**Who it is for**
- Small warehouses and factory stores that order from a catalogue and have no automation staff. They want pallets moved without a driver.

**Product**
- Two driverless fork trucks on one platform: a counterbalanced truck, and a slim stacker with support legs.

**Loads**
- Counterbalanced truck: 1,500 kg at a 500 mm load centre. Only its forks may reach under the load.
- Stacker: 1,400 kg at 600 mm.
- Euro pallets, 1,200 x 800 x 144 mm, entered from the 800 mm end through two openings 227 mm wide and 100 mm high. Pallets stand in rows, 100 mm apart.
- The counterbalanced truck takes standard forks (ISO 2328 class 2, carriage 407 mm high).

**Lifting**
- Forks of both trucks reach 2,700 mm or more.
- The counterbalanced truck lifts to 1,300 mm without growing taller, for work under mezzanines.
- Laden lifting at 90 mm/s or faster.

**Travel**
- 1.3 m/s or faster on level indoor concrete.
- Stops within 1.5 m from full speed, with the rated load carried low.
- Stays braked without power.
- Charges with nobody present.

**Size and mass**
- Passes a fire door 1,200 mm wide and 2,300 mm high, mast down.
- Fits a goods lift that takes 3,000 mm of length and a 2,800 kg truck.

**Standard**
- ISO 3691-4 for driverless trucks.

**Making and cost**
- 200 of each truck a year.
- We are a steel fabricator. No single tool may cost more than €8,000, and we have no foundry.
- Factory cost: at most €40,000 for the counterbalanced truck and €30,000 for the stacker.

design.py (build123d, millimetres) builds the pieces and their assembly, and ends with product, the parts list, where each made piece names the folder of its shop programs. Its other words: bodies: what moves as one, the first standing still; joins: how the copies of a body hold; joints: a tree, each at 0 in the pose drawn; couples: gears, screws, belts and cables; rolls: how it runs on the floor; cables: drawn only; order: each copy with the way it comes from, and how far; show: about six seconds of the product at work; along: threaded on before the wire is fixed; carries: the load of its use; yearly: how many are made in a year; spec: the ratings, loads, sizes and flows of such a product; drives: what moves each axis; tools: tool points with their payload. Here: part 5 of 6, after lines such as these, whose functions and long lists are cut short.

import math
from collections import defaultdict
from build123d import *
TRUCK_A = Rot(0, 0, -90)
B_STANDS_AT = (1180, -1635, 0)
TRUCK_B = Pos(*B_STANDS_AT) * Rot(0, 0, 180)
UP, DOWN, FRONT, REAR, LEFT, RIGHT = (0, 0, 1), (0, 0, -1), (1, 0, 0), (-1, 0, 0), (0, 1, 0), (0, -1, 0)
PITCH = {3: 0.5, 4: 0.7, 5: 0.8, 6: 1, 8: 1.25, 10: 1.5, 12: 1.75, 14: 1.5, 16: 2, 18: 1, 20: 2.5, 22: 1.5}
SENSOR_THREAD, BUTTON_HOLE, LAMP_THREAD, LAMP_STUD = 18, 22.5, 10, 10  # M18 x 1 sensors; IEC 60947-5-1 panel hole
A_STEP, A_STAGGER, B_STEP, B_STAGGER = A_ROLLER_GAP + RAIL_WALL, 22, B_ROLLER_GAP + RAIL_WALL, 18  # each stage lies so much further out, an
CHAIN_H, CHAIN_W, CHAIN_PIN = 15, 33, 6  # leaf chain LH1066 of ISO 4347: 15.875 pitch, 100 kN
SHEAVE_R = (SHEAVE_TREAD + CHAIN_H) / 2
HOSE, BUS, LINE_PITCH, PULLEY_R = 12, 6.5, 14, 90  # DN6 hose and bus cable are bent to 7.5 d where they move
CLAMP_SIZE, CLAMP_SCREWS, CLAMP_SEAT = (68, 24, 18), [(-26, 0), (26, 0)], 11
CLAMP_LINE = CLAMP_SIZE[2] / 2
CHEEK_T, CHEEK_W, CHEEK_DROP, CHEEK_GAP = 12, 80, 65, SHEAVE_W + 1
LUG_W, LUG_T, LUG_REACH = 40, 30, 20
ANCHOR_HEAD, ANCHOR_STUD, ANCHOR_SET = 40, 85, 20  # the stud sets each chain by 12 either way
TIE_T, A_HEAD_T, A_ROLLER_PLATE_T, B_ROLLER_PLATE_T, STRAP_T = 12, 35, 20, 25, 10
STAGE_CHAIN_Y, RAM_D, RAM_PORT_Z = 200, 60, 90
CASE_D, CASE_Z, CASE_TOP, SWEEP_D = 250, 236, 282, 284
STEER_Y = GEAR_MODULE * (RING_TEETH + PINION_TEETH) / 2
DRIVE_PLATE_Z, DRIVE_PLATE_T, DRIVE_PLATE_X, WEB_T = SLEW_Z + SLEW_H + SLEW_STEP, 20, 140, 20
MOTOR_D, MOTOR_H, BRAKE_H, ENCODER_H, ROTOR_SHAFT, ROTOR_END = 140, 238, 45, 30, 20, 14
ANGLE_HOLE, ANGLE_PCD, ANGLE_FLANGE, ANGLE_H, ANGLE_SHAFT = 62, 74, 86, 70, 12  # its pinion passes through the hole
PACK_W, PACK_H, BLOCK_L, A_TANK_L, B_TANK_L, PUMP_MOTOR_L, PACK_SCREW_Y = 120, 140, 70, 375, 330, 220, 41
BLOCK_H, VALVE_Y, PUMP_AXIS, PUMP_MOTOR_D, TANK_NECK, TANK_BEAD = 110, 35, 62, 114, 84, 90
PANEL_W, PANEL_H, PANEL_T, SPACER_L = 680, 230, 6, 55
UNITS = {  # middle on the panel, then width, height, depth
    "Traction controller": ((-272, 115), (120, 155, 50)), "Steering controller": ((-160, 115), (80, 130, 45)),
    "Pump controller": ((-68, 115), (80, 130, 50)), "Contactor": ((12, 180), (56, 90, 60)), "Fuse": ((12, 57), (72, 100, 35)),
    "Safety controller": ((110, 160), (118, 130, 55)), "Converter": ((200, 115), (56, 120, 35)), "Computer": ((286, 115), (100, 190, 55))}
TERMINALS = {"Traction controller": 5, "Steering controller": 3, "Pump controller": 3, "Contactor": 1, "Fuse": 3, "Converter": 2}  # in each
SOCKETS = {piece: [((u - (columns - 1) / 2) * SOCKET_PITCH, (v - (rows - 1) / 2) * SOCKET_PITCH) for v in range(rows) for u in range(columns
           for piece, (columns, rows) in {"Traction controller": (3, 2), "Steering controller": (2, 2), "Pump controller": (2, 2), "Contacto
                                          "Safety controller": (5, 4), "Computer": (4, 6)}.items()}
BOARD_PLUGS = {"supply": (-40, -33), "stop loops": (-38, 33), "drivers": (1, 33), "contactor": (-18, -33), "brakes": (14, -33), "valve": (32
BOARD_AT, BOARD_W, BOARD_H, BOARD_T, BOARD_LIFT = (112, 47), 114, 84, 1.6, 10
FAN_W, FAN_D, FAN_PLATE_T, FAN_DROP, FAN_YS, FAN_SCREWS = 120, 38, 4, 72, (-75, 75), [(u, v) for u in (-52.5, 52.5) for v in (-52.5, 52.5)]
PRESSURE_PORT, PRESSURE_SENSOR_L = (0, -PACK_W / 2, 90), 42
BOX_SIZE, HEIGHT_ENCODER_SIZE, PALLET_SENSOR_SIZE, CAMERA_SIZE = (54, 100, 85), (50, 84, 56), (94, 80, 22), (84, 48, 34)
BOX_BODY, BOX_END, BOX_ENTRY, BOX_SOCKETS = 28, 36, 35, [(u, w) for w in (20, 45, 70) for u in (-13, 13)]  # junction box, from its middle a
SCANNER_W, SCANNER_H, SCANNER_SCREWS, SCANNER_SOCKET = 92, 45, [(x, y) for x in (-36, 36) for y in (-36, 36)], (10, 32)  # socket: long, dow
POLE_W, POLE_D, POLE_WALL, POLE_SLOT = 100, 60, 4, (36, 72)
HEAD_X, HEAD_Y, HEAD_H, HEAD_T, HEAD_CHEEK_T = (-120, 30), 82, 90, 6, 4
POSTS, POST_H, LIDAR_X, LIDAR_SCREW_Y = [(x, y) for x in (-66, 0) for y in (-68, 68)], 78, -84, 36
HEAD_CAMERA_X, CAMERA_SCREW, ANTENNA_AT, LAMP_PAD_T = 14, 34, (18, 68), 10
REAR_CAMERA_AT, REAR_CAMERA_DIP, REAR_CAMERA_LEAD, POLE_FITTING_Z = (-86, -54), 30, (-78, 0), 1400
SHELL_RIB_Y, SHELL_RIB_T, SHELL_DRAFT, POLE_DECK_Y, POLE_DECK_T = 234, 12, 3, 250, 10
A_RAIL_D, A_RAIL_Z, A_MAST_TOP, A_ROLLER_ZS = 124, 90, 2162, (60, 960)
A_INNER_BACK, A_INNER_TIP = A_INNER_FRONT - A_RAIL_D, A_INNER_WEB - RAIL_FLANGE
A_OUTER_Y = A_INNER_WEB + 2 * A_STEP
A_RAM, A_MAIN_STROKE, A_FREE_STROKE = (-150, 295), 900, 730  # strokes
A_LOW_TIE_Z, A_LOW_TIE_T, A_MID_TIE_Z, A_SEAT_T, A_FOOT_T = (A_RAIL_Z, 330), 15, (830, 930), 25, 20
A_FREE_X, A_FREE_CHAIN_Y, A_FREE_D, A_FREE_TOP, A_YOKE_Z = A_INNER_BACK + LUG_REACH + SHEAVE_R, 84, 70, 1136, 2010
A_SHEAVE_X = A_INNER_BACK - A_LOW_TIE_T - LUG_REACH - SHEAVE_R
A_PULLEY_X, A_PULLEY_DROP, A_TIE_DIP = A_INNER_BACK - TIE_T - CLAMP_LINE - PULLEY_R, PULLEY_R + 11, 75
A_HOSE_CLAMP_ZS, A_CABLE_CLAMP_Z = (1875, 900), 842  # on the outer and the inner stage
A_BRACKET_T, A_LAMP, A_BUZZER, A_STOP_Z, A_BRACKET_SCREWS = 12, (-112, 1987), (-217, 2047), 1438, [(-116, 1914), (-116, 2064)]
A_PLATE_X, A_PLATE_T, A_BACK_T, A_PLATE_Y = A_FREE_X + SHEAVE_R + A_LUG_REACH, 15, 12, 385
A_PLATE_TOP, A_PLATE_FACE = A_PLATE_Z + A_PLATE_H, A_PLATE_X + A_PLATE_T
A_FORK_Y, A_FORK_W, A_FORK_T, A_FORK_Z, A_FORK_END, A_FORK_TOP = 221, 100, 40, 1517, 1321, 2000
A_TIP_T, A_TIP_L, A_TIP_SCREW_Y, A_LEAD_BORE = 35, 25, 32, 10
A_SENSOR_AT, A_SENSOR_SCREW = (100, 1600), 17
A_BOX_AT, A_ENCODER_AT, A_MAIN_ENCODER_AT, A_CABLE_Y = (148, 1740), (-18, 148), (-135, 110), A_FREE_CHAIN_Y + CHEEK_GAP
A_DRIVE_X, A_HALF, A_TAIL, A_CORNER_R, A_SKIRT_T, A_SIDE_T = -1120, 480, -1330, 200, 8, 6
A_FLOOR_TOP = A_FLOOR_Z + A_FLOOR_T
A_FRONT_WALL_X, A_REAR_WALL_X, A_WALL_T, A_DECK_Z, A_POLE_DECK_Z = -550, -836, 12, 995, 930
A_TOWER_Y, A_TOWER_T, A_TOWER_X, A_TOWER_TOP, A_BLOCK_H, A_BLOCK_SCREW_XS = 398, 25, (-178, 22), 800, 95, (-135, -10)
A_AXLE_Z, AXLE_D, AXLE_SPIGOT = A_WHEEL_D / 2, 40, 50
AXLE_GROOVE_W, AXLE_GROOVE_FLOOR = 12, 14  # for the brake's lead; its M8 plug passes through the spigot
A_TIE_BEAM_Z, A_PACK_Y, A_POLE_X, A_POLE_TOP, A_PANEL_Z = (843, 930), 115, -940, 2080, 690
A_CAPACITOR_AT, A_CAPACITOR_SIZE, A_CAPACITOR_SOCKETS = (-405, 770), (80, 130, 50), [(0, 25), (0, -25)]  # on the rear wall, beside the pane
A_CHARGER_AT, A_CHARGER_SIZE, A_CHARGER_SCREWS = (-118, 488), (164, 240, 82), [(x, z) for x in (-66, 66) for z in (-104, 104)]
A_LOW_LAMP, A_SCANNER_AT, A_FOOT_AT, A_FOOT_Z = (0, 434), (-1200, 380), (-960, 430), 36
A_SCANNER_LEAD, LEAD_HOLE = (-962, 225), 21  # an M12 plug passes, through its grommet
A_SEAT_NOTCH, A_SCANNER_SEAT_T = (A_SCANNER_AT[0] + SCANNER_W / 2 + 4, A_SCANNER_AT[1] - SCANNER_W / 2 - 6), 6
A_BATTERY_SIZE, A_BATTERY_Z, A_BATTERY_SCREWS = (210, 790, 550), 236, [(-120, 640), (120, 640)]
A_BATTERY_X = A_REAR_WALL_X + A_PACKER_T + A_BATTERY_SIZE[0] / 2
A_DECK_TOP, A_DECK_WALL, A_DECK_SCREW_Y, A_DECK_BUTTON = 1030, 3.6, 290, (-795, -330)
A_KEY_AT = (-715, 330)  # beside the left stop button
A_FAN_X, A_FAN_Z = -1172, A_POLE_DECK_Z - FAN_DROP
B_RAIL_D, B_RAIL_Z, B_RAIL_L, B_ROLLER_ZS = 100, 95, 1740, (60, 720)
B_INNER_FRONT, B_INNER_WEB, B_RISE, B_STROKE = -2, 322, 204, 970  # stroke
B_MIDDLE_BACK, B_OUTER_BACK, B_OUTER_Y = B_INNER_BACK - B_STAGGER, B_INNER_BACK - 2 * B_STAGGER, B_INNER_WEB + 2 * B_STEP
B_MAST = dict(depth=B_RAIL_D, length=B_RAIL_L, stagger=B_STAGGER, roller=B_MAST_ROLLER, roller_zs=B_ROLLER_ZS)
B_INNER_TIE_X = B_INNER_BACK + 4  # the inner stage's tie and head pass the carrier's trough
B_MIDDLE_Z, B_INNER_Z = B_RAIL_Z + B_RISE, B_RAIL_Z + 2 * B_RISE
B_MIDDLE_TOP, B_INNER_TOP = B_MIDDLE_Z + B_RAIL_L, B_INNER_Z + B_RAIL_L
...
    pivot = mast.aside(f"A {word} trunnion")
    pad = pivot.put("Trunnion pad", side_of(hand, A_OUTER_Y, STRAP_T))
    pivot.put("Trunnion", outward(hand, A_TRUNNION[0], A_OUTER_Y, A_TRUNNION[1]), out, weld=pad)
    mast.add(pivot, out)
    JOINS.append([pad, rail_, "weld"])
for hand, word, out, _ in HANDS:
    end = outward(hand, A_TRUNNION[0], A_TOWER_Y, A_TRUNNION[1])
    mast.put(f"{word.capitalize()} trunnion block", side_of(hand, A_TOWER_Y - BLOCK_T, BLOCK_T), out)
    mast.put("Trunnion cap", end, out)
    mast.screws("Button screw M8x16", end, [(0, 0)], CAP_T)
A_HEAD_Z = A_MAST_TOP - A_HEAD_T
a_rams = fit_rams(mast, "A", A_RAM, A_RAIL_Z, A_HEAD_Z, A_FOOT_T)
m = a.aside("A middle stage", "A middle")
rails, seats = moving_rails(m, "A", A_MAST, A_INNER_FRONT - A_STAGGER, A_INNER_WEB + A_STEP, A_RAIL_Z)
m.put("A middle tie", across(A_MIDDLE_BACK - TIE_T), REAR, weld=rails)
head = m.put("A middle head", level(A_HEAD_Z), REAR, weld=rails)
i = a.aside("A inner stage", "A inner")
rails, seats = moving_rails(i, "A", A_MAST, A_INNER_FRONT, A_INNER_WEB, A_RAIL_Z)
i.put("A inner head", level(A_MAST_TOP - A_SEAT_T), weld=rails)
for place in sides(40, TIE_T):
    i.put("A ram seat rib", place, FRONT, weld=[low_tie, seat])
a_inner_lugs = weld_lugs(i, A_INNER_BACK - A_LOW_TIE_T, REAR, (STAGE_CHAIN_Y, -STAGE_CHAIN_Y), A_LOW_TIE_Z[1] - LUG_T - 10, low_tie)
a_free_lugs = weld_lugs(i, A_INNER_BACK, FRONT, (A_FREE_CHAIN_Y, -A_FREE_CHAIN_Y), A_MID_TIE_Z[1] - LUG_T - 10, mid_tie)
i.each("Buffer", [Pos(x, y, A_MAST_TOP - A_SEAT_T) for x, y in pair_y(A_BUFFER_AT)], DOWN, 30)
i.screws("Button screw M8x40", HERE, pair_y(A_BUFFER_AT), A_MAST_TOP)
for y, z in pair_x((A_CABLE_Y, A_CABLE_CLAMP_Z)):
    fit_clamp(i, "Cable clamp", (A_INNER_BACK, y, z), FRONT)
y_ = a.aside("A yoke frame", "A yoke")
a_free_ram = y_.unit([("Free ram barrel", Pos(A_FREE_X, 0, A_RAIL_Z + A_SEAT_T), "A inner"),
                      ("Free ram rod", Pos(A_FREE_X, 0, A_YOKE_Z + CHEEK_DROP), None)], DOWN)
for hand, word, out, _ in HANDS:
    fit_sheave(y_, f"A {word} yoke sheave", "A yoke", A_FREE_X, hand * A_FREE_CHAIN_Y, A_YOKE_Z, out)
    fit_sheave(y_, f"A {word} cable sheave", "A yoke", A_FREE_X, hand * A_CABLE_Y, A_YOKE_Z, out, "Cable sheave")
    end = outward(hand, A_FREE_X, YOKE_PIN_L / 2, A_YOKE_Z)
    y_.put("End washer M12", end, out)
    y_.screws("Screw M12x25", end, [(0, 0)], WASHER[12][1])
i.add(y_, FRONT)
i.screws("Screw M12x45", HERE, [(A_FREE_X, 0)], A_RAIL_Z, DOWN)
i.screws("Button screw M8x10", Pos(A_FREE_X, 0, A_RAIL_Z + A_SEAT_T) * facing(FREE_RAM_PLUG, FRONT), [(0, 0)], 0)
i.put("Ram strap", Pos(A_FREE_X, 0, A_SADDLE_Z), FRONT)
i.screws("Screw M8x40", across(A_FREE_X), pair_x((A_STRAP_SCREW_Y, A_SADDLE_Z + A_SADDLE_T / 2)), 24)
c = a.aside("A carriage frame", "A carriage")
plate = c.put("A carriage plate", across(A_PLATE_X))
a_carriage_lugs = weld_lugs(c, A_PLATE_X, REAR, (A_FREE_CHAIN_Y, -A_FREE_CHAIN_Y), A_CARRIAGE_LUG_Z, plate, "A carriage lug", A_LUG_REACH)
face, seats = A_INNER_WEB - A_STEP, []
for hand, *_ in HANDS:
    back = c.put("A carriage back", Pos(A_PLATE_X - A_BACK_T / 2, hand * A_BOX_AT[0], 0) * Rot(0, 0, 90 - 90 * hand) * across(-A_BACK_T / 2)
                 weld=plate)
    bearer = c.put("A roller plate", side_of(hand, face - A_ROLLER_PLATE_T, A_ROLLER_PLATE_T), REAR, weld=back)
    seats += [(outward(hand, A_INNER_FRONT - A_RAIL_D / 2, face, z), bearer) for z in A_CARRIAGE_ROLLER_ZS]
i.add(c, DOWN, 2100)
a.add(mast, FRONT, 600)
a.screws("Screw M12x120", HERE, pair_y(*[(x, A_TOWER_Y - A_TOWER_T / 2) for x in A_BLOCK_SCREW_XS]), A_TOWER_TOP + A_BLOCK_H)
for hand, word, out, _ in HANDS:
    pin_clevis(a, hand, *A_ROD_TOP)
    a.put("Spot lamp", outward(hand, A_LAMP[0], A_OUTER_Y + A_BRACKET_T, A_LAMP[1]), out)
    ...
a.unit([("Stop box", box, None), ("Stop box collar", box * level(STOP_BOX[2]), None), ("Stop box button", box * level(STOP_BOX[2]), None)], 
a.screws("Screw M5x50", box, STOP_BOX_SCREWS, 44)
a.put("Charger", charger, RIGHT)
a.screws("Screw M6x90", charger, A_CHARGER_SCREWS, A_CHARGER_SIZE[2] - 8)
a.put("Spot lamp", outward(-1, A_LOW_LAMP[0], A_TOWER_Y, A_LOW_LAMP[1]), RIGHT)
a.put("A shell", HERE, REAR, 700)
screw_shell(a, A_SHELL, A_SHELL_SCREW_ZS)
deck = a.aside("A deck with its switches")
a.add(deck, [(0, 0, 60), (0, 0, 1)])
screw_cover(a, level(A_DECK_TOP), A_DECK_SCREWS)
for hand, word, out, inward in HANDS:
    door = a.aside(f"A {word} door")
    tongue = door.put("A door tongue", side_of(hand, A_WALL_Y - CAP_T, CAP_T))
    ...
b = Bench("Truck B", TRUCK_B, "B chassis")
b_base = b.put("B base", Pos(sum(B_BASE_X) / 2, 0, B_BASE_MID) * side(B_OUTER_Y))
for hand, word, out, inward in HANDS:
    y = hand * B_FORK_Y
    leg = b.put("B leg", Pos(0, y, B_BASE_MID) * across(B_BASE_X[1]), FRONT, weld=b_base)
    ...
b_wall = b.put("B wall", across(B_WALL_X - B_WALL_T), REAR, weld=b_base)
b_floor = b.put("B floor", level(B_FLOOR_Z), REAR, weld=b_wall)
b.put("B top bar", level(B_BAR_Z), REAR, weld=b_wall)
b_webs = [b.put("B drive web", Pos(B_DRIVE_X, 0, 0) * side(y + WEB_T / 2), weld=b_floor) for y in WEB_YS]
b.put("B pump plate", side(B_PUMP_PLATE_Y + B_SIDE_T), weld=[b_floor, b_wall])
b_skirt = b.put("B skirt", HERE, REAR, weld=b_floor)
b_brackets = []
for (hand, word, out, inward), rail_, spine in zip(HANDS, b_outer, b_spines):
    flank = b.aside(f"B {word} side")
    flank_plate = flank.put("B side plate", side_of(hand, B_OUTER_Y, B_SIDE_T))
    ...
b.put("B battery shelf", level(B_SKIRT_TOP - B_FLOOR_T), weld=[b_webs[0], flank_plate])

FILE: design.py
b_outer_tie = b.put("B outer tie", across(B_OUTER_TIE_X - B_OUTER_TIE_T), REAR, weld=b_brackets)
b.put("B tie flange", level(B_TIE_FLANGE_Z), UP, 100, weld=[b_outer_tie, *b_brackets])
b_outer_lugs = [Pos(x, y, B_TIE_FLANGE_Z) for x, y in pair_y((B_OUTER_TIE_X + LUG_REACH, STAGE_CHAIN_Y))]
fit_anchors(b, b_outer_lugs)
fit_clamp(b, "Carrier end", (B_OUTER_TIE_X, LINK_Y, B_LINK_END_Z), FRONT)

B_ROLLERS, B_CASTORS = [], []
for hand, word, out, inward in HANDS:
    y, z, name = hand * B_FORK_Y, B_ROLLER_D / 2, f"B {word} bogie"
    g, centre = b.aside(name, name), Pos(B_BOGIE_X, y, z)
    near, far = (centre * place for place in sides(B_BOGIE_W / 2 - B_BOGIE_T, B_BOGIE_T))
    g.put("Bogie plate", near)
    g.each("Roller pin", [centre * Pos(s * B_BOGIE_HALF, 0, 0) * side(0) for s in (1, -1)], RIGHT)
    for s, end in ((1, "front"), (-1, "rear")):
        B_ROLLERS.append(f"B {word} {end} roller")
        g.put("Load roller", centre * Pos(s * B_BOGIE_HALF, 0, 0) * side(0), RIGHT, body=B_ROLLERS[-1])
    g.put("Bogie plate", far, RIGHT)
    b.add(g, UP)
    for s in (1, -1):
        b.put("Bogie pin", centre * outward(s, 0, B_LEG_W / 2, 0, DOWN), (0, s, 0), 30)
    b.screws("Set screw M6x12", Pos(B_BOGIE_X, y, 0), pair_y((0, (B_LEG_W - B_CHEEK_T) / 2)), z - B_BOGIE_PIN / 2 + DIMPLE - 12, DOWN)
    b.joint("hinge", name, "B chassis", (B_BOGIE_X, y, z), LEFT, range=[-BOGIE_SWING, BOGIE_SWING], holds_by="load")  # the floor tips it, at a sill or ramp
    for s, roller in zip((1, -1), B_ROLLERS[-2:]):
        b.joint("hinge", roller, name, (B_BOGIE_X + s * B_BOGIE_HALF, y, z), LEFT)
    (x, y), swivel = pair_y(B_CASTOR_AT)[hand < 0], f"B {word} castor"
    B_CASTORS.append(swivel + " wheel")
    b.unit([("Castor plate", Pos(x, y, B_FLOOR_Z), None), ("Castor fork", Pos(x, y, B_FLOOR_Z), swivel),
            ("Castor wheel", Pos(x - CASTOR_TRAIL, 0, CASTOR_D / 2) * side(y), B_CASTORS[-1])], DOWN)
    b.screws("Screw M8x12", Pos(x, y, B_FLOOR_Z), CASTOR_SCREWS, -CASTOR_T, DOWN)
    b.joint("hinge", swivel, "B chassis", (x, y, B_FLOOR_Z - 14), UP)
    b.joint("hinge", B_CASTORS[-1], swivel, (x - CASTOR_TRAIL, y, CASTOR_D / 2), LEFT)
    b.put("Grommet 6", hood_place(hand) * facing((-B_SIDE_T, 0, -SCANNER_SOCKET[1]), FRONT), tuple(heading(hood_place(hand), FRONT)), 30)
    fit_scanner(b, hood_place(hand) * Pos(B_HOOD_OUT, 0, 0) * Rot(0, 0, 180), tuple(heading(hood_place(hand), FRONT)))

guard = b.aside("B guard")
guard_tube = guard.put("Guard tube", level(GUARD_Z))
for hand, _, out, inward in HANDS:
    guard.put("Guard foot", side_of(hand, B_HALF, B_SIDE_T), inward, 80, weld=guard_tube)
b.add(guard, DOWN)
for hand, *_ in HANDS:
    b.screws("Button screw M8x20", side(hand * (B_HALF + B_SIDE_T)), GUARD_SCREWS, 0, (0, 0, -hand))

fit_unit(b, "Charging contacts", facing((B_TAIL, *B_CHARGE_AT), REAR, RIGHT), B_CHARGE_SIZE, REAR)
B_HEAD_Z = B_MIDDLE_TOP - B_MIDDLE_HEAD_T
b.put("Grommet 6", across(B_WALL_X - B_WALL_T) * Pos(*B_WALL_HOLE), FRONT, 30)
b.each("Grommet 8", [Pos(x, y, B_FLOOR_Z) for x, y in B_FLOOR_HOLES] + [Pos(*B_SHELF_HOLE, B_SKIRT_TOP - B_FLOOR_T)], UP, 30)
B_PACK = facing((B_PACK_AT[0], B_PUMP_PLATE_Y + B_SIDE_T, B_PACK_AT[1]), LEFT, UP)
fit_pack(b, "B", B_PACK, [(0, 0, 420), (0, -300, 0), (-500, 0, 0)], [(0, -100, 0), (-400, 0, 0)])
fit_drive(b, "B", B_DRIVE_X, [(0, 0, 400), (-500, 0, 0)], "Two-stage brake")
b.screws("Button screw M8x10", across(B_WALL_X), B_WALL_SCREWS, 0)
B_PANEL = panel_place(B_WALL_X - B_WALL_T, B_PANEL_Z)
fit_panel(b, "B", B_PANEL)
fit_pole_deck(b, "B", B_BAR_Z + B_BAR_T, B_FAN_X, (B_BUTTON_AT[1], -B_BUTTON_AT[1]))
b.screws("Screw M6x20", HERE, B_POLE_DECK_SCREWS[:2], B_BAR_Z + B_BAR_T + POLE_DECK_T)
fit_unit(b, "Height encoder", Pos(*B_ENCODER_AT, B_BASE_TOP), HEIGHT_ENCODER_SIZE, UP)
b_rams = fit_rams(b, "B", B_RAM, B_RAIL_Z, B_HEAD_Z, B_RAIL_Z - B_BASE_TOP, 90)

m = b.aside("B middle stage", "B middle")
rails, seats = moving_rails(m, "B", B_MAST, B_INNER_FRONT - B_STAGGER, B_INNER_WEB + B_STEP, B_MIDDLE_Z)
tie = m.put("B middle tie", level(B_MIDDLE_Z) * across(B_MIDDLE_BACK - TIE_T), REAR, weld=rails)
head = m.put("B middle head", level(B_HEAD_Z), REAR, weld=rails)
weld_cheeks(m, B_SHEAVE_X, (STAGE_CHAIN_Y, -STAGE_CHAIN_Y), B_HEAD_Z - CHEEK_DROP, head)
m.put("Carrier trough", Pos(B_MIDDLE_BACK + TROUGH_D, LINK_Y, TROUGH_Z) * Rot(0, 0, 90), FRONT, weld=[tie, head])
fit_rollers(m, "B", seats)
for piece, y in (("Carrier end", LINK_Y), ("Cable clamp", B_CABLE_Y)):  # the inner stage passes close to these screws
    fit_clamp(m, piece, (B_MIDDLE_BACK, y, B_MIDDLE_Z + B_CLAMP_Z), FRONT, screw="Button screw M6x20")
b.add(m, UP, 2000)
b.screws("Screw M12x70", HERE, pair_y(B_RAM), B_MIDDLE_TOP, UP, "B middle")
b.put("Carrier bend", Pos(LINK_FRONT_X - LINK_R, 0, B_BEND_Z) * side(LINK_Y), REAR, 200, "B carrier bend")

i = b.aside("B inner stage", "B inner")
B_TOP_SHEAVE_Z = B_INNER_TOP - B_INNER_HEAD_T - CHEEK_DROP
rails, seats = moving_rails(i, "B", B_MAST, B_INNER_FRONT, B_INNER_WEB, B_INNER_Z)
weld_cheeks(i, B_TOP_SHEAVE_X, (0, B_CABLE_Y), B_TOP_SHEAVE_Z, i.put("B inner head", level(B_INNER_TOP - B_INNER_HEAD_T), weld=rails))
b_inner_lugs = weld_lugs(i, B_INNER_TIE_X, REAR, (STAGE_CHAIN_Y, -STAGE_CHAIN_Y), B_INNER_TIE_Z[1] - LUG_T - 10,
                         i.put("B inner tie", across(B_INNER_TIE_X), REAR, weld=rails))
fit_rollers(i, "B", seats)
fit_anchors(i, b_inner_lugs)
hang_sheave(i, "B top sheave", "B inner", B_TOP_SHEAVE_X, 0, B_TOP_SHEAVE_Z, 1)
hang_sheave(i, "B cable sheave", "B inner", B_TOP_SHEAVE_X, B_CABLE_Y, B_TOP_SHEAVE_Z, -1, "Cable sheave")

c = b.aside("B carriage frame", "B carriage")
plate = c.put("B carriage plate", across(B_PLATE_X))
b_carriage_lugs = weld_lugs(c, B_POST_X, REAR, (0,), B_POST_Z[1] - LUG_T, c.put("B chain post", across(B_POST_X), REAR, weld=plate))
doubler = c.put("B heel doubler", across(B_PLATE_X - B_DOUBLER_T), REAR, weld=plate)
seats, bearers, b_forks = [], [], []

for hand, *_ in HANDS:
    blade = Pos(0, hand * B_FORK_Y, 0)
    c.put("B carriage cheek", side_of(hand, B_PLATE_Y - STRAP_T, STRAP_T), REAR, weld=plate)
    bearers.append(c.put("B roller plate", side_of(hand, B_CARRIAGE_Y - B_ROLLER_PLATE_T, B_ROLLER_PLATE_T), REAR, weld=[plate, doubler]))
    seats += [(outward(hand, B_INNER_FRONT - B_RAIL_D / 2, B_CARRIAGE_Y, z), bearers[-1]) for z in B_CARRIAGE_ROLLER_ZS]
    b_forks.append(c.put("B fork", blade * level(B_FORK_Z), FRONT, weld=plate))
    c.put("B fork nose", blade * level(B_FORK_Z), DOWN, weld=b_forks[-1])
    for rib in sides(B_RIB_Y, B_RIB_T):
        c.put("B fork rib", blade * rib, DOWN, weld=[b_forks[-1], plate])
    c.put("B heel stop", blade * level(B_FORK_Z) * across(B_FACE), weld=[b_forks[-1], plate])
c.put("B carriage tie", across(B_ARM_REAR + 6), REAR, 100, weld=bearers)
fit_rollers(c, "B", seats)
fit_anchors(c, b_carriage_lugs)
camera = facing((B_PLATE_X, 0, B_CAMERA_Z), REAR, RIGHT)
c.put("Pallet camera", camera, REAR)
c.screws("Screw M5x40", camera, pair_x((54, 0)), 30)
fit_unit(c, "Junction box", facing((B_PLATE_X, *B_BOX_AT), REAR, RIGHT), BOX_SIZE, REAR)
for hand, word, *_ in HANDS:
    y, name = hand * B_FORK_Y, f"B {word} flap"
    c.put("Tip sensor", across(B_FACE) * Pos(y, B_FLAP_SENSOR_Z), FRONT)
    fixed = across(B_FACE + HINGE_OFF) * Pos(y, FLAP_Z)
    swung = fixed * Rot(-FLAP_OUT, 0, 0)
    hinge = c.unit([("Hinge base", fixed, None), ("Hinge leaf", swung, name)], FRONT)
    c.screws("Button screw M6x12", fixed, HINGE_SCREWS, HINGE_BASE_T - HINGE_OFF)
    c.put("Pallet flap", swung * level(HINGE_R), tuple(heading(swung, UP)), 100, name)
    c.screws("Button screw M5x8", swung, FLAP_SCREWS, HINGE_R + FLAP_T, UP, name)
    c.joint("hinge", name, "B carriage", tuple(fixed.position), LEFT, range=[0, round(FLAP_OUT + FLAP_IN)], holds_by=hinge)
    under = Pos(B_TIP_SENSOR_X, y, B_FORK_Z - B_FORK_T)
    c.put("Tip scanner", under, DOWN)
    c.screws("Screw M5x30", under, pair_y((-14, B_TIP_SCREW_Y)), -24, DOWN)
i.add(c, DOWN, 800)
b.add(i, UP, 1800)
drop = b.aside("B drop plate with its anchor", "B middle")
drop_plate = drop.put("B drop plate", across(B_DROP_X - B_DROP_T))
for place in sides(B_DROP_SCREW_Y - B_DROP_T / 2, B_DROP_T):
    drop.put("B drop gusset", place, REAR, weld=drop_plate)
fit_anchors(drop, weld_lugs(drop, B_DROP_X, FRONT, (0,), B_DROP_Z, drop_plate))
b.add(drop, [(0, 0, -5), (-400, 0, 0)])
b.screws("Screw M10x70", HERE, B_DROP_SCREWS, B_MIDDLE_TOP, UP, "B middle")
fit_pole(b, "B", B_POLE_X, B_POLE_TOP, B_POLE_L, B_POLE_SCREWS)
b.screws("Screw M8x30", across(B_OUTER_TIE_X), B_POLE_SCREWS, 0)
for (hand, word, out, _), (x, z) in zip(HANDS, B_LAMPS):
    hang_sheave(b, f"B {word} mast sheave", "B middle", B_SHEAVE_X, hand * STAGE_CHAIN_Y, B_HEAD_Z - CHEEK_DROP, -hand)
    screw_cover(b, outward(hand, B_BRACKET_SCREW[0], B_OUTER_Y + B_BRACKET_T, B_BRACKET_SCREW[1]), [(0, 0)], "Button screw M6x10")
    b.put("Lamp stalk", outward(hand, x, B_OUTER_Y + B_BRACKET_T, z), out)
    b.put("Spot lamp", outward(hand, x, B_OUTER_Y + B_BRACKET_T + B_STALK_L, z), out)
    b.put("Marker lamp", outward(hand, B_MARKER_AT[0], B_OUTER_Y + B_BRACKET_T, B_MARKER_AT[1]), out, glue=b_brackets[hand < 0])
    keypad = outward(hand, B_KEYPAD_AT[0], B_HALF, B_KEYPAD_AT[1])
    b.put("Keypad", keypad, out)
    b.screws("Button screw M6x10", keypad, pair_y((0, KEYPAD_SCREW)), 4)
battery = Pos(*B_BATTERY_AT, B_SKIRT_TOP)
b.put("B battery", battery, REAR, 500)
b.screws("Screw M8x16", battery, B_BATTERY_SCREWS, B_BATTERY_FOOT[1])
for hand, *_ in HANDS:
    b.put("B shell rib", side_of(hand, SHELL_RIB_Y, SHELL_RIB_T), [(0, hand * 25, 0), (0, 0, 160), (-300, 0, 0)])
b.screws("Button screw M6x16", across(B_TAIL), B_RIB_SCREWS, 0, DOWN)
b.screws("Screw M6x20", HERE, B_POLE_DECK_SCREWS[2:], B_BAR_Z + B_BAR_T + POLE_DECK_T)
hood = b.aside("B shell with its key switch")
b_shell = hood.put("B shell", HERE)
button_nut(hood, "Key switch", facing(on_plane(shell_top(B_SHELL), *B_KEY_AT), shell_top(B_SHELL).z_dir), B_SHELL["wall"])
for hand, _, out, _ in HANDS:
    wall = shell_side(B_SHELL, hand)
    hood.put("Status lamp", facing(on_plane(wall, x=B_WINDOW_AT[0], z=B_WINDOW_AT[1]), wall.z_dir, wall.z_dir.cross(Vector(UP))), out, glue=b_shell)
b.add(hood, REAR, 600)
screw_shell(b, B_SHELL, B_SHELL_SCREW_ZS)
ORDER.append({"group": b.name, "steps": b.steps})
ORDER += a.steps + [{"put": ["@" + b.name], "from": heading(TRUCK_B, REAR), "travel": 2000}]

# ---------------------------------------------------------------- the lifts
a.joint("slide", "A main lift", "A chassis", (A_RAM[0], 0, 1000), UP, "A middle", range=[0, A_MAIN_STROKE])
a.joint("slide", "A inner stage", "A middle", (0, 0, 1000), UP, "A inner", range=[0, A_MAIN_STROKE])
a.joint("slide", "A free lift", "A inner", (A_FREE_X, 0, 1000), UP, "A yoke", range=[-A_FREE_STROKE, 0])
a.joint("slide", "A forks", "A inner", (0, 0, 1800), UP, "A carriage", range=[-2 * A_FREE_STROKE, 0])
a.joint("slide", "B travel", "A chassis", (-B_STANDS_AT[1], B_STANDS_AT[0], 0), (math.sqrt(0.5), math.sqrt(0.5), 0), "B chassis", range=[0, 1000],
        lifts_off=True)
for name, on, moves in (("B lift", "B chassis", "B middle"), ("B inner stage", "B middle", "B inner"), ("B forks", "B inner", "B carriage")):
    b.joint("slide", name, on, (-70, 0, 1000), UP, moves, range=[-B_RISE, B_STROKE - B_RISE])
b.joint("slide", "B carrier bend", "B middle", (LINK_FRONT_X, LINK_Y, B_BEND_Z), UP, range=[(B_RISE - B_STROKE) / 2, B_RISE / 2])  # it lies in its open trough
COUPLES += [{"follows": follows, "drive": drive, "ratio": ratio, "cable": True} for follows, drive, ratio in (
    ("A inner stage", "A main lift", 1), ("A forks", "A free lift", 2), ("B inner stage", "B lift", 1), ("B forks", "B inner stage", 1),
    ("B carrier bend", "B lift", -0.5))]
# Rams at 190 bar, and at the relief valve's 210: A two of 38 and one of 55, B two of 45; the pump gives 7.5 l/min.
# Laden, A's free lift needs 139 bar and its main lift 166, so that one pump runs them in that order. They are listed as two drives,
# a pair of rams by one of the pair, and the pack's check and seat valves as "brake"
DRIVES += [{"joint": "A main lift", "by": a_rams[1], "rated": 43000, "peak": 47500, "speed": 55, "brake": True},
           {"joint": "A free lift", "by": a_free_ram, "rated": 45000, "peak": 49500, "speed": 52, "brake": True},
           {"joint": "B lift", "by": b_rams[0], "rated": 60000, "peak": 66000, "speed": 39, "brake": True}]


# ================================================================ chains, hoses and cables
RUBBER, RED, LINKS = "black rubber", "red rubber", "#3a3a3e plastic"
POWER, PHASE, STEER_CORE, SIGNAL, LEAD = 12, 8, 7, 5, 4  # diameters: single cores of 50, 16 and 10 mm2, then cables
CABLE_X, CABLE_RISE = 28, 130  # the looms lie so far behind the panel, and so far before it


def point(place, x, y, z):
    return tuple((place * Pos(x, y, z)).position)


def cable(frame, d, finish, *route):
    """Runs through corners (x, y, z), each rounded to 3.1 d or to its fourth number. A name says which body carries the corners after it."""
    corners = []
    for item in route:
        if isinstance(item, str):
            body = item
        else:
            corners.append((body, Vector(*item[:3]), item[3] if len(item) > 3 else 3.1 * d))
    ways = [(q[1] - p[1]).normalized() for p, q in zip(corners, corners[1:])]
    through = [(*corners[0][:2], ways[0])]
    for (body, p, radius), before, after in zip(corners[1:], ways, ways[1:]):
        reach = radius * math.tan(math.radians(before.get_angle(after)) / 2)
        through += [(body, p - before * reach, before), (body, p + after * reach, after)]
    through.append((*corners[-1][:2], ways[-1]))
    through = [t for t, last in zip(through, [None] + through) if last is None or (t[1] - last[1]).length > 0.5]
    CABLES.append({"d": d, "finish": finish, "through": [[body, world(frame, p), heading(frame, way)] for body, p, way in through]})


def over(body, x, y, z, radius=SHEAVE_R):
    """Round a sheave, from behind it to before it."""
    return body, (x - radius, y, z + radius, radius), (x + radius, y, z + radius, radius)


def chain(frame, start, carrier, end, x, y, z):
    """A bought leaf chain LH1066, pinned to two anchors. Its rows of plates are drawn as strands of their height"""
    (rear_body, rear_lug), (front_body, front_lug) = start, end
    top = lambda lug: lug.position.Z + LUG_T + ANCHOR_SET + ANCHOR_HEAD
    for row in (y + k * (CHAIN_W - CHAIN_H) / 2 for k in (-1, 0, 1)):
        cable(frame, CHAIN_H, "#b4b4b6 paint", rear_body, (x - SHEAVE_R, row, top(rear_lug)), *over(carrier, x, row, z), front_body,
              (x + SHEAVE_R, row, top(front_lug)))


class Loom:
    """The wiring of one truck. Each end on the panel is two corners: on the unit, and out in the loom."""

    def __init__(self, truck, frame, panel):
        self.frame, self.panel, self.chassis, self.steering = frame, panel, f"{truck} chassis", f"{truck} steering"
        self.sockets = {piece: iter(places) for piece, places in SOCKETS.items()}

    def run(self, d, *route, finish=RUBBER):
        cable(self.frame, d, finish, self.chassis, *route)

    def link(self, d, one, other, finish=RUBBER):
        self.run(d, *one, *other[::-1], finish=finish)

    def end(self, piece, du, dv, rise=CABLE_RISE):
        (u, v), size = UNITS[piece]
        return point(self.panel, u + du, v + dv, PANEL_T + size[2]), point(self.panel, u + du, v + dv, rise)

    def stud(self, piece, column, row, rise=CABLE_RISE - 25):
        return self.end(piece, *terminal_at(UNITS[piece][1], TERMINALS[piece], column, row), rise)

    def socket(self, piece):
        return self.end(piece, *next(self.sockets[piece]))

    def plug(self, name):
        u, v = around(BOARD_AT, [BOARD_PLUGS[name]])[0]
        return point(self.panel, u + 2, v, PANEL_T + BOARD_LIFT + BOARD_T), point(self.panel, u + 2, v, CABLE_RISE)

    def round_the_back(self, end, y, drop=30):
        """From an end, under the panel's lower edge to the gap behind it."""
        out = (self.panel.inverse() * Pos(*end[1])).position.Z
        return *end, point(self.panel, -y, -drop, out), point(self.panel, -y, -drop, -CABLE_X)

    def panel_links(self, buffer=None):
        """The fuse block's columns: steering, main, converter. buffer: the ends at its input and output."""
        fused, switched, minus = self.stud("Fuse", 1, 1), self.stud("Contactor", 0, 1), self.stud("Traction controller", 1, 1)
        self.link(POWER, fused, self.stud("Contactor", 0, -1), RED)
        for piece, d in (("Traction controller", POWER), ("Pump controller", POWER), ("Steering controller", STEER_CORE)):
            self.link(d, switched if d == POWER else self.stud("Fuse", 0, -1), self.stud(piece, 0, 1), RED)
            if piece != "Traction controller":
                self.link(d, minus, self.stud(piece, 1, 1))
            for master in ("Safety controller", "Computer"):  # torque off, and CAN
                self.link(SIGNAL, self.socket(master), self.socket(piece))
            self.link(LEAD, self.stud("Converter", 0, -1), self.socket(piece), RED)  # keyed: logic and precharge
        self.link(STEER_CORE, switched, self.stud("Fuse", 0, 1), RED)
        self.link(LEAD, fused, self.stud("Fuse", 2, -1), RED)
        for piece in ("Traction controller", "Pump controller"):
            self.link(LEAD, self.plug("drivers"), self.socket(piece))
        self.link(LEAD, minus, self.stud("Converter", 1, -1))
        safety = self.socket("Safety controller")
        if buffer:  # it lies between converter and safety controller
            self.link(SIGNAL, buffer[1], safety)
        for load in (buffer[0] if buffer else safety, self.socket("Computer"), self.plug("supply")):
            for column, finish in enumerate((RED, RUBBER)):
                self.link(LEAD, self.stud("Converter", column, 1, CABLE_RISE), load, finish)
        self.link(SIGNAL, self.socket("Computer"), self.socket("Safety controller"))
        self.link(SIGNAL, self.socket("Safety controller"), self.plug("stop loops"))
        for _ in ("coil", "mirror contact"):
            self.link(LEAD, self.plug("contactor"), self.socket("Contactor"))

    def fans(self, x, deck_z):
        for y in FAN_YS:
            end, z = self.socket("Computer"), deck_z - FAN_DROP
            self.run(LEAD, *end, (x + 30, y, z), (x, y, z))

    def key_ends(self):
        """The key switch lies between these."""
        return (self.stud("Fuse", 2, 1, CABLE_RISE), -3), (self.stud("Converter", 0, -1, CABLE_RISE), 3)

    def drive(self, x, two_stage=False):
        """The leads of motor, brake and encoder hang down the steering axis, where they twist."""
        brake_z, drop = CASE_TOP + MOTOR_H, 790
        top, out = brake_z + BRAKE_H + ENCODER_H, x - MOTOR_D / 2 - 30
        ends = [(PHASE, self.stud("Traction controller", 2 + k, -1, CABLE_RISE), 0, 10 * k - 10, MOTOR_D / 2, brake_z - 14) for k in range(3)]
        ends += [(LEAD, self.plug("brakes"), 8, 20, 61, brake_z + 25), (SIGNAL, self.socket("Safety controller"), 8, -20, 28, top - 15),
                 (SIGNAL, self.socket("Traction controller"), -8, 20, 28, top - 15)]
        if two_stage:
            ends.append((LEAD, self.socket("Safety controller"), -8, -20, 61, brake_z + 25))
        for d, end, dx, y, radius, z in ends:
            self.run(d, *end, (x + dx, y, drop), self.steering, (x + dx, y, top + 35), (out, y, top + 35), (out, y, z), (x - radius, y, z))
        plate, (u, v) = DRIVE_PLATE_Z + DRIVE_PLATE_T, ANGLE_AT
        servo = plate + 235
        cores = [(STEER_CORE, self.stud("Steering controller", k, -1, CABLE_RISE), 9 * k - 18) for k in range(3)]
        for d, end, dx in cores + [(SIGNAL, self.socket("Steering controller"), 14)]:
            self.run(d, *end, (x + dx, STEER_Y, servo + 70), (x + dx, STEER_Y, servo))
        end = self.socket("Safety controller")
        self.run(SIGNAL, *end, (end[1][0], v, drop - 40), (x + u, v, servo + 40), (x + u, v, plate + ANGLE_H))

    def pole(self, x, top, fitting_to):
        """Up the pole to lidar, cameras, antenna and lamp, and to the fitting on its back."""
        middle, under = x - POLE_D / 2, self.panel.position.Z + PANEL_H - 4
        ways = [(SIGNAL, -7, 0, [(middle - 7, 0, top + 30), (x + LIDAR_X, 0, top + 50), (x + LIDAR_X, 0, top + HEAD_H)]),
                (SIGNAL, -5, -8, [(middle - 5, -8, top + 30), (x + HEAD_CAMERA_X - CAMERA_SIZE[2] / 2, -8, top + 30)]),
                (LEAD, 4, 6, [(middle + 4, 6, top + 22), (middle + 4, ANTENNA_AT[1], top + 22), (x + ANTENNA_AT[0], ANTENNA_AT[1], top + 22),
                              (x + ANTENNA_AT[0], ANTENNA_AT[1], top + HEAD_T)]),
                (LEAD, 8, -2, [(middle + 8, -2, top - POLE_LAMP_DOWN), (x - POLE_D, 0, top - POLE_LAMP_DOWN)]),
                (SIGNAL, -3, 9, [(middle - 3, 9, top + 28), (x + REAR_CAMERA_LEAD[0], 0, top + 28),
                                 (x + REAR_CAMERA_LEAD[0], 0, top + REAR_CAMERA_AT[1] + 20)]),
                (LEAD, 3, -9, [(middle + 3, -9, POLE_FITTING_Z), (x - POLE_D, 0, POLE_FITTING_Z)])]
        for (d, dx, y, way), piece in zip(ways, ["Computer"] * 5 + [fitting_to]):
            end = self.socket(piece)
            self.run(d, *end, (end[1][0], y, under), (middle + dx, y, under), *way)

for k, (hand, *_) in enumerate(HANDS):
    chain(TRUCK_A, ("A chassis", a_outer_lugs[k]), "A middle", ("A inner", a_inner_lugs[k]), A_SHEAVE_X, hand * STAGE_CHAIN_Y, A_HEAD_Z - CHEEK_DROP)
    chain(TRUCK_A, ("A inner", a_free_lugs[k]), "A yoke", ("A carriage", a_carriage_lugs[k]), A_FREE_X, hand * A_FREE_CHAIN_Y, A_YOKE_Z)
    chain(TRUCK_B, ("B chassis", b_outer_lugs[k]), "B middle", ("B inner", b_inner_lugs[k]), B_SHEAVE_X, hand * STAGE_CHAIN_Y, B_HEAD_Z - CHEEK_DROP)
chain(TRUCK_B, ("B middle", level(B_DROP_Z)), "B inner", ("B carriage", b_carriage_lugs[0]), B_TOP_SHEAVE_X, 0, B_TOP_SHEAVE_Z)


def wire_truck_a():
    loom, way_z = Loom("A", TRUCK_A, A_PANEL), A_WALL_HOLE[1]
    gap_x, socket_z, beyond_x = A_PANEL.position.X + CABLE_X, A_BATTERY_Z + A_BATTERY_SIZE[2], A_FRONT_WALL_X + 50
    through = lambda end, y: (*loom.round_the_back(end, y, 40), (gap_x, y, way_z))  # as far as the slot in the rear wall
    to_mast = lambda piece, y: (*through(loom.socket(piece), y), (beyond_x, y, way_z))
    loom.panel_links([(point(A_CAPACITOR, u, v, A_CAPACITOR_SIZE[2]), point(A_CAPACITOR, u, v, SPACER_L + CABLE_RISE))
                      for u, v in A_CAPACITOR_SOCKETS])
    loom.drive(A_DRIVE_X)
    loom.pole(A_POLE_X, A_POLE_TOP, "Safety controller")
    loom.fans(A_FAN_X, A_POLE_DECK_Z)
    for end, y, finish in ((loom.stud("Fuse", 1, -1), -12, RED), (loom.stud("Traction controller", 1, 1), 12, RUBBER)):
        loom.run(POWER, *through(end, y), (A_BATTERY_X - 12, y, way_z), (A_BATTERY_X - 12, y, socket_z), finish=finish)
    loom.run(SIGNAL, *through(loom.socket("Computer"), 28), (A_BATTERY_X, 28, way_z), (A_BATTERY_X, 28, socket_z))
    for k, (y, finish) in enumerate(((-26, RED), (-38, RUBBER))):
        x, z = A_CHARGER_AT[0], A_CHARGER_AT[1] + 10 * k - 5
        loom.run(PHASE, (x, -A_TOWER_Y, z), (x, -352, z), (-340, -352, z), (-340, y, way_z), (A_BATTERY_X + 15, y, way_z),
                 (A_BATTERY_X + 15, y, socket_z), finish=finish)

    # power pack and rams
    for column, y, finish in ((0, 96, RED), (1, 108, RUBBER)):
        stud_at = point(A_PACK, BLOCK_L / 2 + 150 + 30 * column, 0, PUMP_AXIS + PUMP_MOTOR_D / 2)
        loom.run(POWER, *through(loom.stud("Pump controller", column, -1), y), (stud_at[0], y, way_z), (*stud_at[:2], way_z), stud_at, finish=finish)
    valve = point(A_PACK, 0, VALVE_Y, PACK_H)
    loom.run(LEAD, *through(loom.plug("valve"), 84), (valve[0], 84, way_z), (*valve[:2], way_z), valve)
    port = lambda along: (point(A_PACK, along, -PACK_W / 2, 60), point(A_PACK, along, -PACK_W / 2 - 110, 60))
    sensor = point(A_PACK * Pos(*PRESSURE_PORT), 0, -PRESSURE_SENSOR_L, 0)
    loom.run(SIGNAL, *to_mast("Safety controller", 36), (sensor[0] + 40, sensor[1], way_z), (sensor[0] + 40, *sensor[1:]), sensor)
    rear_x, front_x, free_port = A_PULLEY_X - PULLEY_R, A_PULLEY_X + PULLEY_R, A_FREE_X - A_FREE_D / 2 - HOSE / 2
    over_pulley = lambda y: over("A middle", A_PULLEY_X, y, A_HEAD_Z - A_PULLEY_DROP, PULLEY_R)
    loom.run(HOSE, *port(-22), (rear_x, 0, 900), *over_pulley(0), "A inner", (front_x, 0, 470), (free_port, 0, 380),
             (free_port, 0, A_RAIL_Z + A_SEAT_T + RAM_PORT_Z))

    for hand, *_ in HANDS:
        x, y, z = A_RAM[0], hand * A_RAM[1], A_RAIL_Z + RAM_PORT_Z
        start = port(11 + 11 * hand)
        loom.run(HOSE, *start, (*start[1][:2], 600), (-270, y, 330), (-270, y, z), (x - RAM_D / 2, y, z))

        # scanner and load wheel brake
        (x, y), (hole_x, hole_y) = pair_y(A_SCANNER_AT)[hand < 0], pair_y(A_SCANNER_LEAD)[hand < 0]
        x, z = x + SCANNER_W / 2 + SCANNER_SOCKET[0], A_FLOOR_TOP - A_SCANNER_SEAT_T - SCANNER_SOCKET[1]
        loom.run(SIGNAL, *loom.socket("Safety controller"), (hole_x - 70, hole_y, 660), (hole_x, hole_y, 600), (hole_x, hole_y, z - 6),
                 (x + 30, y, z), (x, y, z))
        gap, groove, out = hand * 345, -AXLE_GROOVE_FLOOR - LEAD / 2 - 0.5, hand * (A_TOWER_Y + BRAKE_LEAD_Z + 2)
        loom.run(LEAD, *through(loom.socket("Safety controller"), hand * 66), (beyond_x, hand * 66, way_z), (-240, gap, way_z - 80), (-240, gap, 135),
                 (-60, gap, 135), (groove, gap, A_AXLE_Z), (groove, out, A_AXLE_Z), (-AXLE_D / 2 - 10, out, A_AXLE_Z))

        # lamp and sounder on the mast's bracket
        lamp_y, inside = hand * (A_OUTER_Y + A_BRACKET_T - LAMP_STUD), hand * 324
        loom.run(LEAD, *to_mast("Computer", hand * 60), (-260, hand * 332, way_z), (A_LAMP[0] - 2, hand * 332, way_z), (A_LAMP[0], inside, A_LAMP[1]),
                 (A_LAMP[0], lamp_y, A_LAMP[1]))
        loom.run(LEAD, (A_BUZZER[0], lamp_y, A_BUZZER[1]), (A_BUZZER[0], inside, A_BUZZER[1]), (A_LAMP[0], inside, A_BUZZER[1]),
                 (A_LAMP[0], inside, A_LAMP[1]), (A_LAMP[0], lamp_y, A_LAMP[1]))

        # over the hose pulley to the inner stage, and over the yoke to the carriage; each run is pulled taut before it is clamped
        y, side_y, box = hand * LINE_PITCH, hand * A_CABLE_Y, facing((A_PLATE_X - A_BACK_T, hand * A_BOX_AT[0], A_BOX_AT[1]), REAR, RIGHT)
        entry, clamp_x, under = point(box, 0, BOX_END, BOX_ENTRY), A_INNER_BACK + CLAMP_LINE, A_CABLE_CLAMP_Z - 80
        loom.run(BUS, *to_mast("Computer", hand * 48), (rear_x, y, way_z), *over_pulley(y), "A inner", (front_x, y, under), (clamp_x, side_y, under),
                 (clamp_x, side_y, A_MID_TIE_Z[1]), (A_FREE_X - SHEAVE_R, side_y, A_MID_TIE_Z[1] + 200), *over("A yoke", A_FREE_X, side_y, A_YOKE_Z),
                 "A carriage", (A_FREE_X + SHEAVE_R, side_y, entry[2] + 110), (*entry[:2], entry[2] + 50), entry)
        inner, outer = (point(box, u * hand, -BOX_END, up) for u, up in BOX_SOCKETS[1::-1])
        y, z = hand * A_SENSOR_AT[0], A_SENSOR_AT[1]
        loom.run(SIGNAL, "A carriage", (A_PLATE_FACE, y, z), (inner[0], y, z), (*inner[:2], z), inner)
        y, z = hand * A_FORK_Y, A_FORK_Z - A_TIP_T / 2
        loom.run(SIGNAL, "A carriage", (A_FORK_END + A_TIP_L - TIP_SENSOR_L, y, z), (A_PLATE_X - 6, y, z), (A_PLATE_X - 6, outer[1] + hand * 28, z),
                 (*outer[:2], z), outer)

    # key switch, stop buttons, low lamp and height encoders
    x, y = A_KEY_AT
    for end, shift in loom.key_ends():
        loom.run(LEAD, *through(end, 119 + shift), (x + shift, 119 + shift, way_z), (x + shift, y, 950), (x + shift, y, A_DECK_TOP - 38), finish=RED)
    for (x, y), slot_y in zip(pair_y(A_DECK_BUTTON), (-100, 60)):
        loom.run(SIGNAL, *through(loom.socket("Safety controller"), slot_y), (x, slot_y, way_z), (x, y, 950), (x, y, A_DECK_TOP - 38))
    x, y = A_STOP.position.X - STOP_BOX[0] / 2, -A_OUTER_Y - 30
    loom.run(SIGNAL, *to_mast("Safety controller", -72), (-260, -340, way_z + 30), (-120, -340, way_z + 30), (-120, -340, A_STOP_Z - 70),
             (-110, y, A_STOP_Z), (x, y, A_STOP_Z))
    x, z = A_LOW_LAMP
    loom.run(LEAD, *to_mast("Computer", -84), (-360, -84, way_z), (-360, -360, z), (x, -360, z), (x, LAMP_STUD - A_TOWER_Y, z))
    (x, y), (w, h, d) = A_MAIN_ENCODER_AT, HEIGHT_ENCODER_SIZE
    loom.run(SIGNAL, *to_mast("Safety controller", 72), (-230, 72, way_z), (-230, y, A_RAIL_Z + 40), (x - w / 2 + 1, y, A_RAIL_Z + 40))
    loom.run(1, (x + w / 2 - 4, y, A_RAIL_Z + d), "A middle", (x + w / 2 - 4, y, A_HEAD_Z), finish="steel")
    x, y = A_ENCODER_AT  # its lead passes beside the foot's tongue, under the stages' ties
    beside, low, high = y + w / 2 + 14, A_RAIL_Z - 6, A_RAIL_Z + 4
    loom.run(SIGNAL, *to_mast("Safety controller", 78), (-230, 78, way_z), (-230, beside, 400), (-185, beside, 200), (-185, beside, high),
             (-102, beside, high), (-80, beside, low), (-60, beside, low), (x - 10, beside, A_RAIL_Z + 12), (x - 10, y + w / 2 - 2.5, A_RAIL_Z + 12))
    loom.run(1, (x + 20, y, A_RAIL_Z + d), "A carriage", (x + 20, y, A_BOX_AT[1] - BOX_BODY), finish="steel")


def wire_truck_b():
    loom, loom_x = Loom("B", TRUCK_B, B_PANEL), B_PANEL.position.X - CABLE_RISE
    loom.panel_links()
    loom.drive(B_DRIVE_X, two_stage=True)
    loom.pole(B_POLE_X, B_POLE_TOP, "Computer")
    loom.fans(B_FAN_X, B_BAR_Z + B_BAR_T)
    (x, y), socket_z = B_BATTERY_AT, B_SKIRT_TOP + B_BATTERY_SIZE[2]
    for d, end, dy, finish in ((POWER, loom.stud("Fuse", 1, -1, CABLE_RISE + 15), 30, RED),
                               (POWER, loom.stud("Traction controller", 1, 1, CABLE_RISE + 15), 0, RUBBER),
                               (SIGNAL, loom.socket("Computer"), -30, RUBBER)):
        loom.run(d, *end, (end[1][0], y + dy, socket_z + 48), (x + 24, y + dy, socket_z + 48), (x + 24, y + dy, socket_z), finish=finish)

    for (lead_y, lead_z), dy, finish in zip(B_CHARGE_LEADS, (25, -25), (RED, RUBBER)):
        loom.run(PHASE, (B_TAIL, lead_y, lead_z), (-445, lead_y, lead_z), (-445, lead_y, 400), (-425, lead_y - 130, 560), (-405, lead_y - 130, socket_z + 35),
                 (x - 20, y + dy, socket_z + 35), (x - 20, y + dy, socket_z), finish=finish)

    # power pack and rams
    for column, finish in enumerate((RED, RUBBER)):
        stud_at = point(B_PACK, BLOCK_L / 2 + PUMP_MOTOR_L, -25, PUMP_AXIS + 40 * column - 20)
        loom.run(POWER, *loom.stud("Pump controller", column, -1, CABLE_RISE), (*stud_at[:2], stud_at[2] + 55), stud_at, finish=finish)
    valve = point(B_PACK, 0, -VALVE_Y - 18, PACK_H - 15)
    loom.run(LEAD, *loom.plug("valve"), (-350, 240, 830), (-350, valve[1], 600), (-350, *valve[1:]), valve)
    sensor = point(B_PACK * Pos(*PRESSURE_PORT), 0, -PRESSURE_SENSOR_L, 0)
    loom.run(SIGNAL, *loom.socket("Safety controller"), (-365, 220, 850), (sensor[0] - 22, sensor[1], 640), (sensor[0] - 22, *sensor[1:]), sensor)
    for hand, *_ in HANDS:
        start, x, z, run_z = point(B_PACK, 15 * hand, -PACK_W / 2, 55), B_RAM[0], B_RAIL_Z + RAM_PORT_Z, 430 + 15 * hand
        loom.run(HOSE, start, (-385, *start[1:]), (-385, 215, run_z), (x, 215, run_z), (x, hand * 245, run_z - 45 * (hand > 0)), (x, hand * 245, z),
                 (x, hand * (B_RAM[1] - RAM_D / 2), z))

        # scanner, keypad and lamps
        (x, y), hood = B_FLOOR_HOLES[hand < 0], hood_place(hand)
        down = [(x, 300, 850), (x, y, 780)] if hand > 0 else [(loom_x, B_SHELF_HOLE[1] + 10, 900), (*B_SHELF_HOLE, 800), (*B_SHELF_HOLE, 250), (x, y, 200)]
        loom.run(SIGNAL, *loom.socket("Safety controller"), *down, (x, y, B_HOOD_Z - SCANNER_SOCKET[1]), point(hood, -B_SIDE_T - 8, 0, -SCANNER_SOCKET[1]),
                 point(hood, B_HOOD_OUT - SCANNER_W / 2 - SCANNER_SOCKET[0], 0, -SCANNER_SOCKET[1]))
        inside = hand * 381
        for (x, z), face, piece in ((B_KEYPAD_AT, B_HALF, "Safety controller"),
                                    (B_WINDOW_AT, on_plane(shell_side(B_SHELL, 1), x=B_WINDOW_AT[0], z=0).Y, "Computer")):
            loom.run(LEAD, *loom.socket(piece), (loom_x, inside, 960), (x, inside, 960), (x, inside, z), (x, hand * face, z))
        (lamp_x, lamp_z), (x, z), (marker_x, marker_z), inside = B_LAMPS[hand < 0], *B_LEAD_HOLES, hand * 388
        for way in ([(x, inside, z), (x, hand * (B_OUTER_Y + 40), z), (lamp_x - 25, hand * (B_OUTER_Y + B_STALK_L + 16), lamp_z),
                     (lamp_x - 9, hand * (B_OUTER_Y + B_STALK_L + 16), lamp_z)],
                    [(x, inside, marker_z), (marker_x, inside, marker_z), (marker_x, hand * (B_OUTER_Y + B_BRACKET_T), marker_z)]):
            loom.run(LEAD, *loom.socket("Computer"), (loom_x, hand * 372, 1060), (x, hand * 372, 1060), (x, inside, 1200), *way)

    (x, y), top = B_KEY_AT, shell_top(B_SHELL)
    switches = [(SIGNAL, loom.socket("Safety controller"), b_button_seat(at).position, RUBBER) for _, at in pair_y(B_BUTTON_AT)]
    for d, end, seat, finish in switches + [(LEAD, end, on_plane(top, x, y + shift), RED) for end, shift in loom.key_ends()]:
        tail = [tuple(seat - top.z_dir * depth) for depth in (58, 38)]
        loom.run(d, *end, (loom_x, *tail[0][1:]), *tail, finish=finish)
    (x, y), (w, h, d), (hole_x, hole_y) = B_ENCODER_AT, HEIGHT_ENCODER_SIZE, B_FLOOR_HOLES[2]
    loom.run(SIGNAL, *loom.socket("Safety controller"), (loom_x, -140, 800), (hole_x, -140, 740), (hole_x, hole_y, 660), (hole_x, hole_y, 114),
             (-165, y, B_WALL_HOLE[1] - 5), (-100, y, B_WALL_HOLE[1] - 5), (x - w / 2 + 1, y, B_BASE_TOP + 25))
    box = facing((B_PLATE_X, *B_BOX_AT), REAR, RIGHT)
    loom.run(1, (x + 10, y, B_BASE_TOP + d), "B carriage", (x + 10, y, B_BOX_AT[1] - BOX_BODY), finish="steel")

    # through the link carrier to the middle stage, then over the cable sheave to the carriage
    (x, y), end_z, half = B_LOOP_AT, B_MIDDLE_Z + B_CLAMP_Z, CLAMP_SIZE[1] / 2
    for row in (LINK_Y - (LINK_W - LINK_H) / 2, LINK_Y + (LINK_W - LINK_H) / 2):
        loom.run(LINK_H - LINK_PLAY, (LINK_REAR_X, row, B_LINK_END_Z + half), "B carrier bend", (LINK_REAR_X, row, B_BEND_Z), finish=LINKS)
        loom.run(LINK_H - LINK_PLAY, "B middle", (LINK_FRONT_X, row, end_z + half), "B carrier bend", (LINK_FRONT_X, row, B_BEND_Z - LINK_TAIL), finish=LINKS)
    for k, piece in ((-1, "Computer"), (0, "Computer"), (1, "Safety controller")):
        link_y, line_y, under = LINK_Y + k * LINK_PITCH, B_CABLE_Y - k * LINE_PITCH, end_z - 44 + k * LINK_PITCH
        loom.run(BUS, *loom.round_the_back(loom.socket(piece), y + k * LINK_PITCH), (x, y + k * LINK_PITCH, B_BAR_Z - 20), (x, y + k * LINK_PITCH, 1200),
                 (LINK_REAR_X, link_y, 1300), *over("B carrier bend", LINK_FRONT_X - LINK_R, link_y, B_BEND_Z, LINK_R),
                 "B middle", (LINK_FRONT_X, link_y, under), (LINK_FRONT_X, line_y, under), (LINK_FRONT_X, line_y, end_z + 60),
                 (B_TOP_SHEAVE_X - SHEAVE_R, line_y, end_z + 160), *over("B inner", B_TOP_SHEAVE_X, line_y, B_TOP_SHEAVE_Z), "B carriage",
                 point(box, k * LINE_PITCH, BOX_END, BOX_ENTRY))
    sockets = [point(box, u, -BOX_END, up) for u, up in BOX_SOCKETS]
    x, y, _ = sockets[4]
    loom.run(SIGNAL, "B carriage", (B_PLATE_X - 30, 0, B_CAMERA_Z), (x, 0, B_CAMERA_Z), (x, -40, B_CAMERA_Z + 30), (x, y, B_CAMERA_Z + 30), sockets[4])
    for (hand, *_), tip_socket, flap_socket in zip(HANDS, sockets, sockets[2:]):
        y, rib_y, z = hand * B_FORK_Y, hand * (B_FORK_Y - B_RIB_Y + LEAD / 2), B_FORK_Z - B_FORK_T - 12
        x, into, _ = flap_socket
        loom.run(LEAD, "B carriage", (B_FACE - TIP_SENSOR_L, y, B_FLAP_SENSOR_Z), (x, y, B_FLAP_SENSOR_Z), (x, into, B_FLAP_SENSOR_Z + 8), flap_socket)
        (x, into, _), behind, arch_y = tip_socket, B_PLATE_X - B_DOUBLER_T - LEAD, rib_y + hand * LEAD
        loom.run(LEAD, "B carriage", (B_TIP_SENSOR_X - 24, y, z), (B_NOSE_X - 15, y, z), (980, rib_y, z), (B_PLATE_X, rib_y, z),
                 (behind, arch_y, B_FORK_Z + 2), (behind, arch_y, 775), (x, into, 775), tip_socket)


wire_truck_a()
wire_truck_b()

# ================================================================ the pieces
DARK, GREY, MID_GREY, BRIGHT, BLACK = "#2a2a2f paint", "#9a9a9c paint", "#77777a paint", "#d6d6d8 paint", "#1b1b1d plastic"
S235, S355, SHAFT = "mild steel S235", "structural steel S355", "hardened shaft steel"
PIECES = {}


def made(material, finish, *names, **words):
    for name in names:
        PIECES[name] = {"folder": name.lower().replace(" ", "_"), "material": material, "finish": finish, **words}


def thread(size, start, way, length, male=False):
    return {"male": male, "d": size, "pitch": PITCH[size], "from": list(start), "to": list(Vector(start) + Vector(way) * length)}


def taps(size, points, z, length):
    """Tapped holes that run down from height z, or up if length is negative."""
    return [thread(size, (x, y, z), DOWN, length) for x, y in points]


def stud(size, length):
    return [thread(size, (0, 0, 0), DOWN, length, True)]


def bought(title, *parts, material="steel"):
    """parts: (name, grams, finish), and its threads if it has any."""
    for name, grams, finish, *threads in parts:
        PIECES[name] = {"bought": title, "material": material, "grams": grams, "finish": finish, **({"threads": threads[0]} if threads else {})}
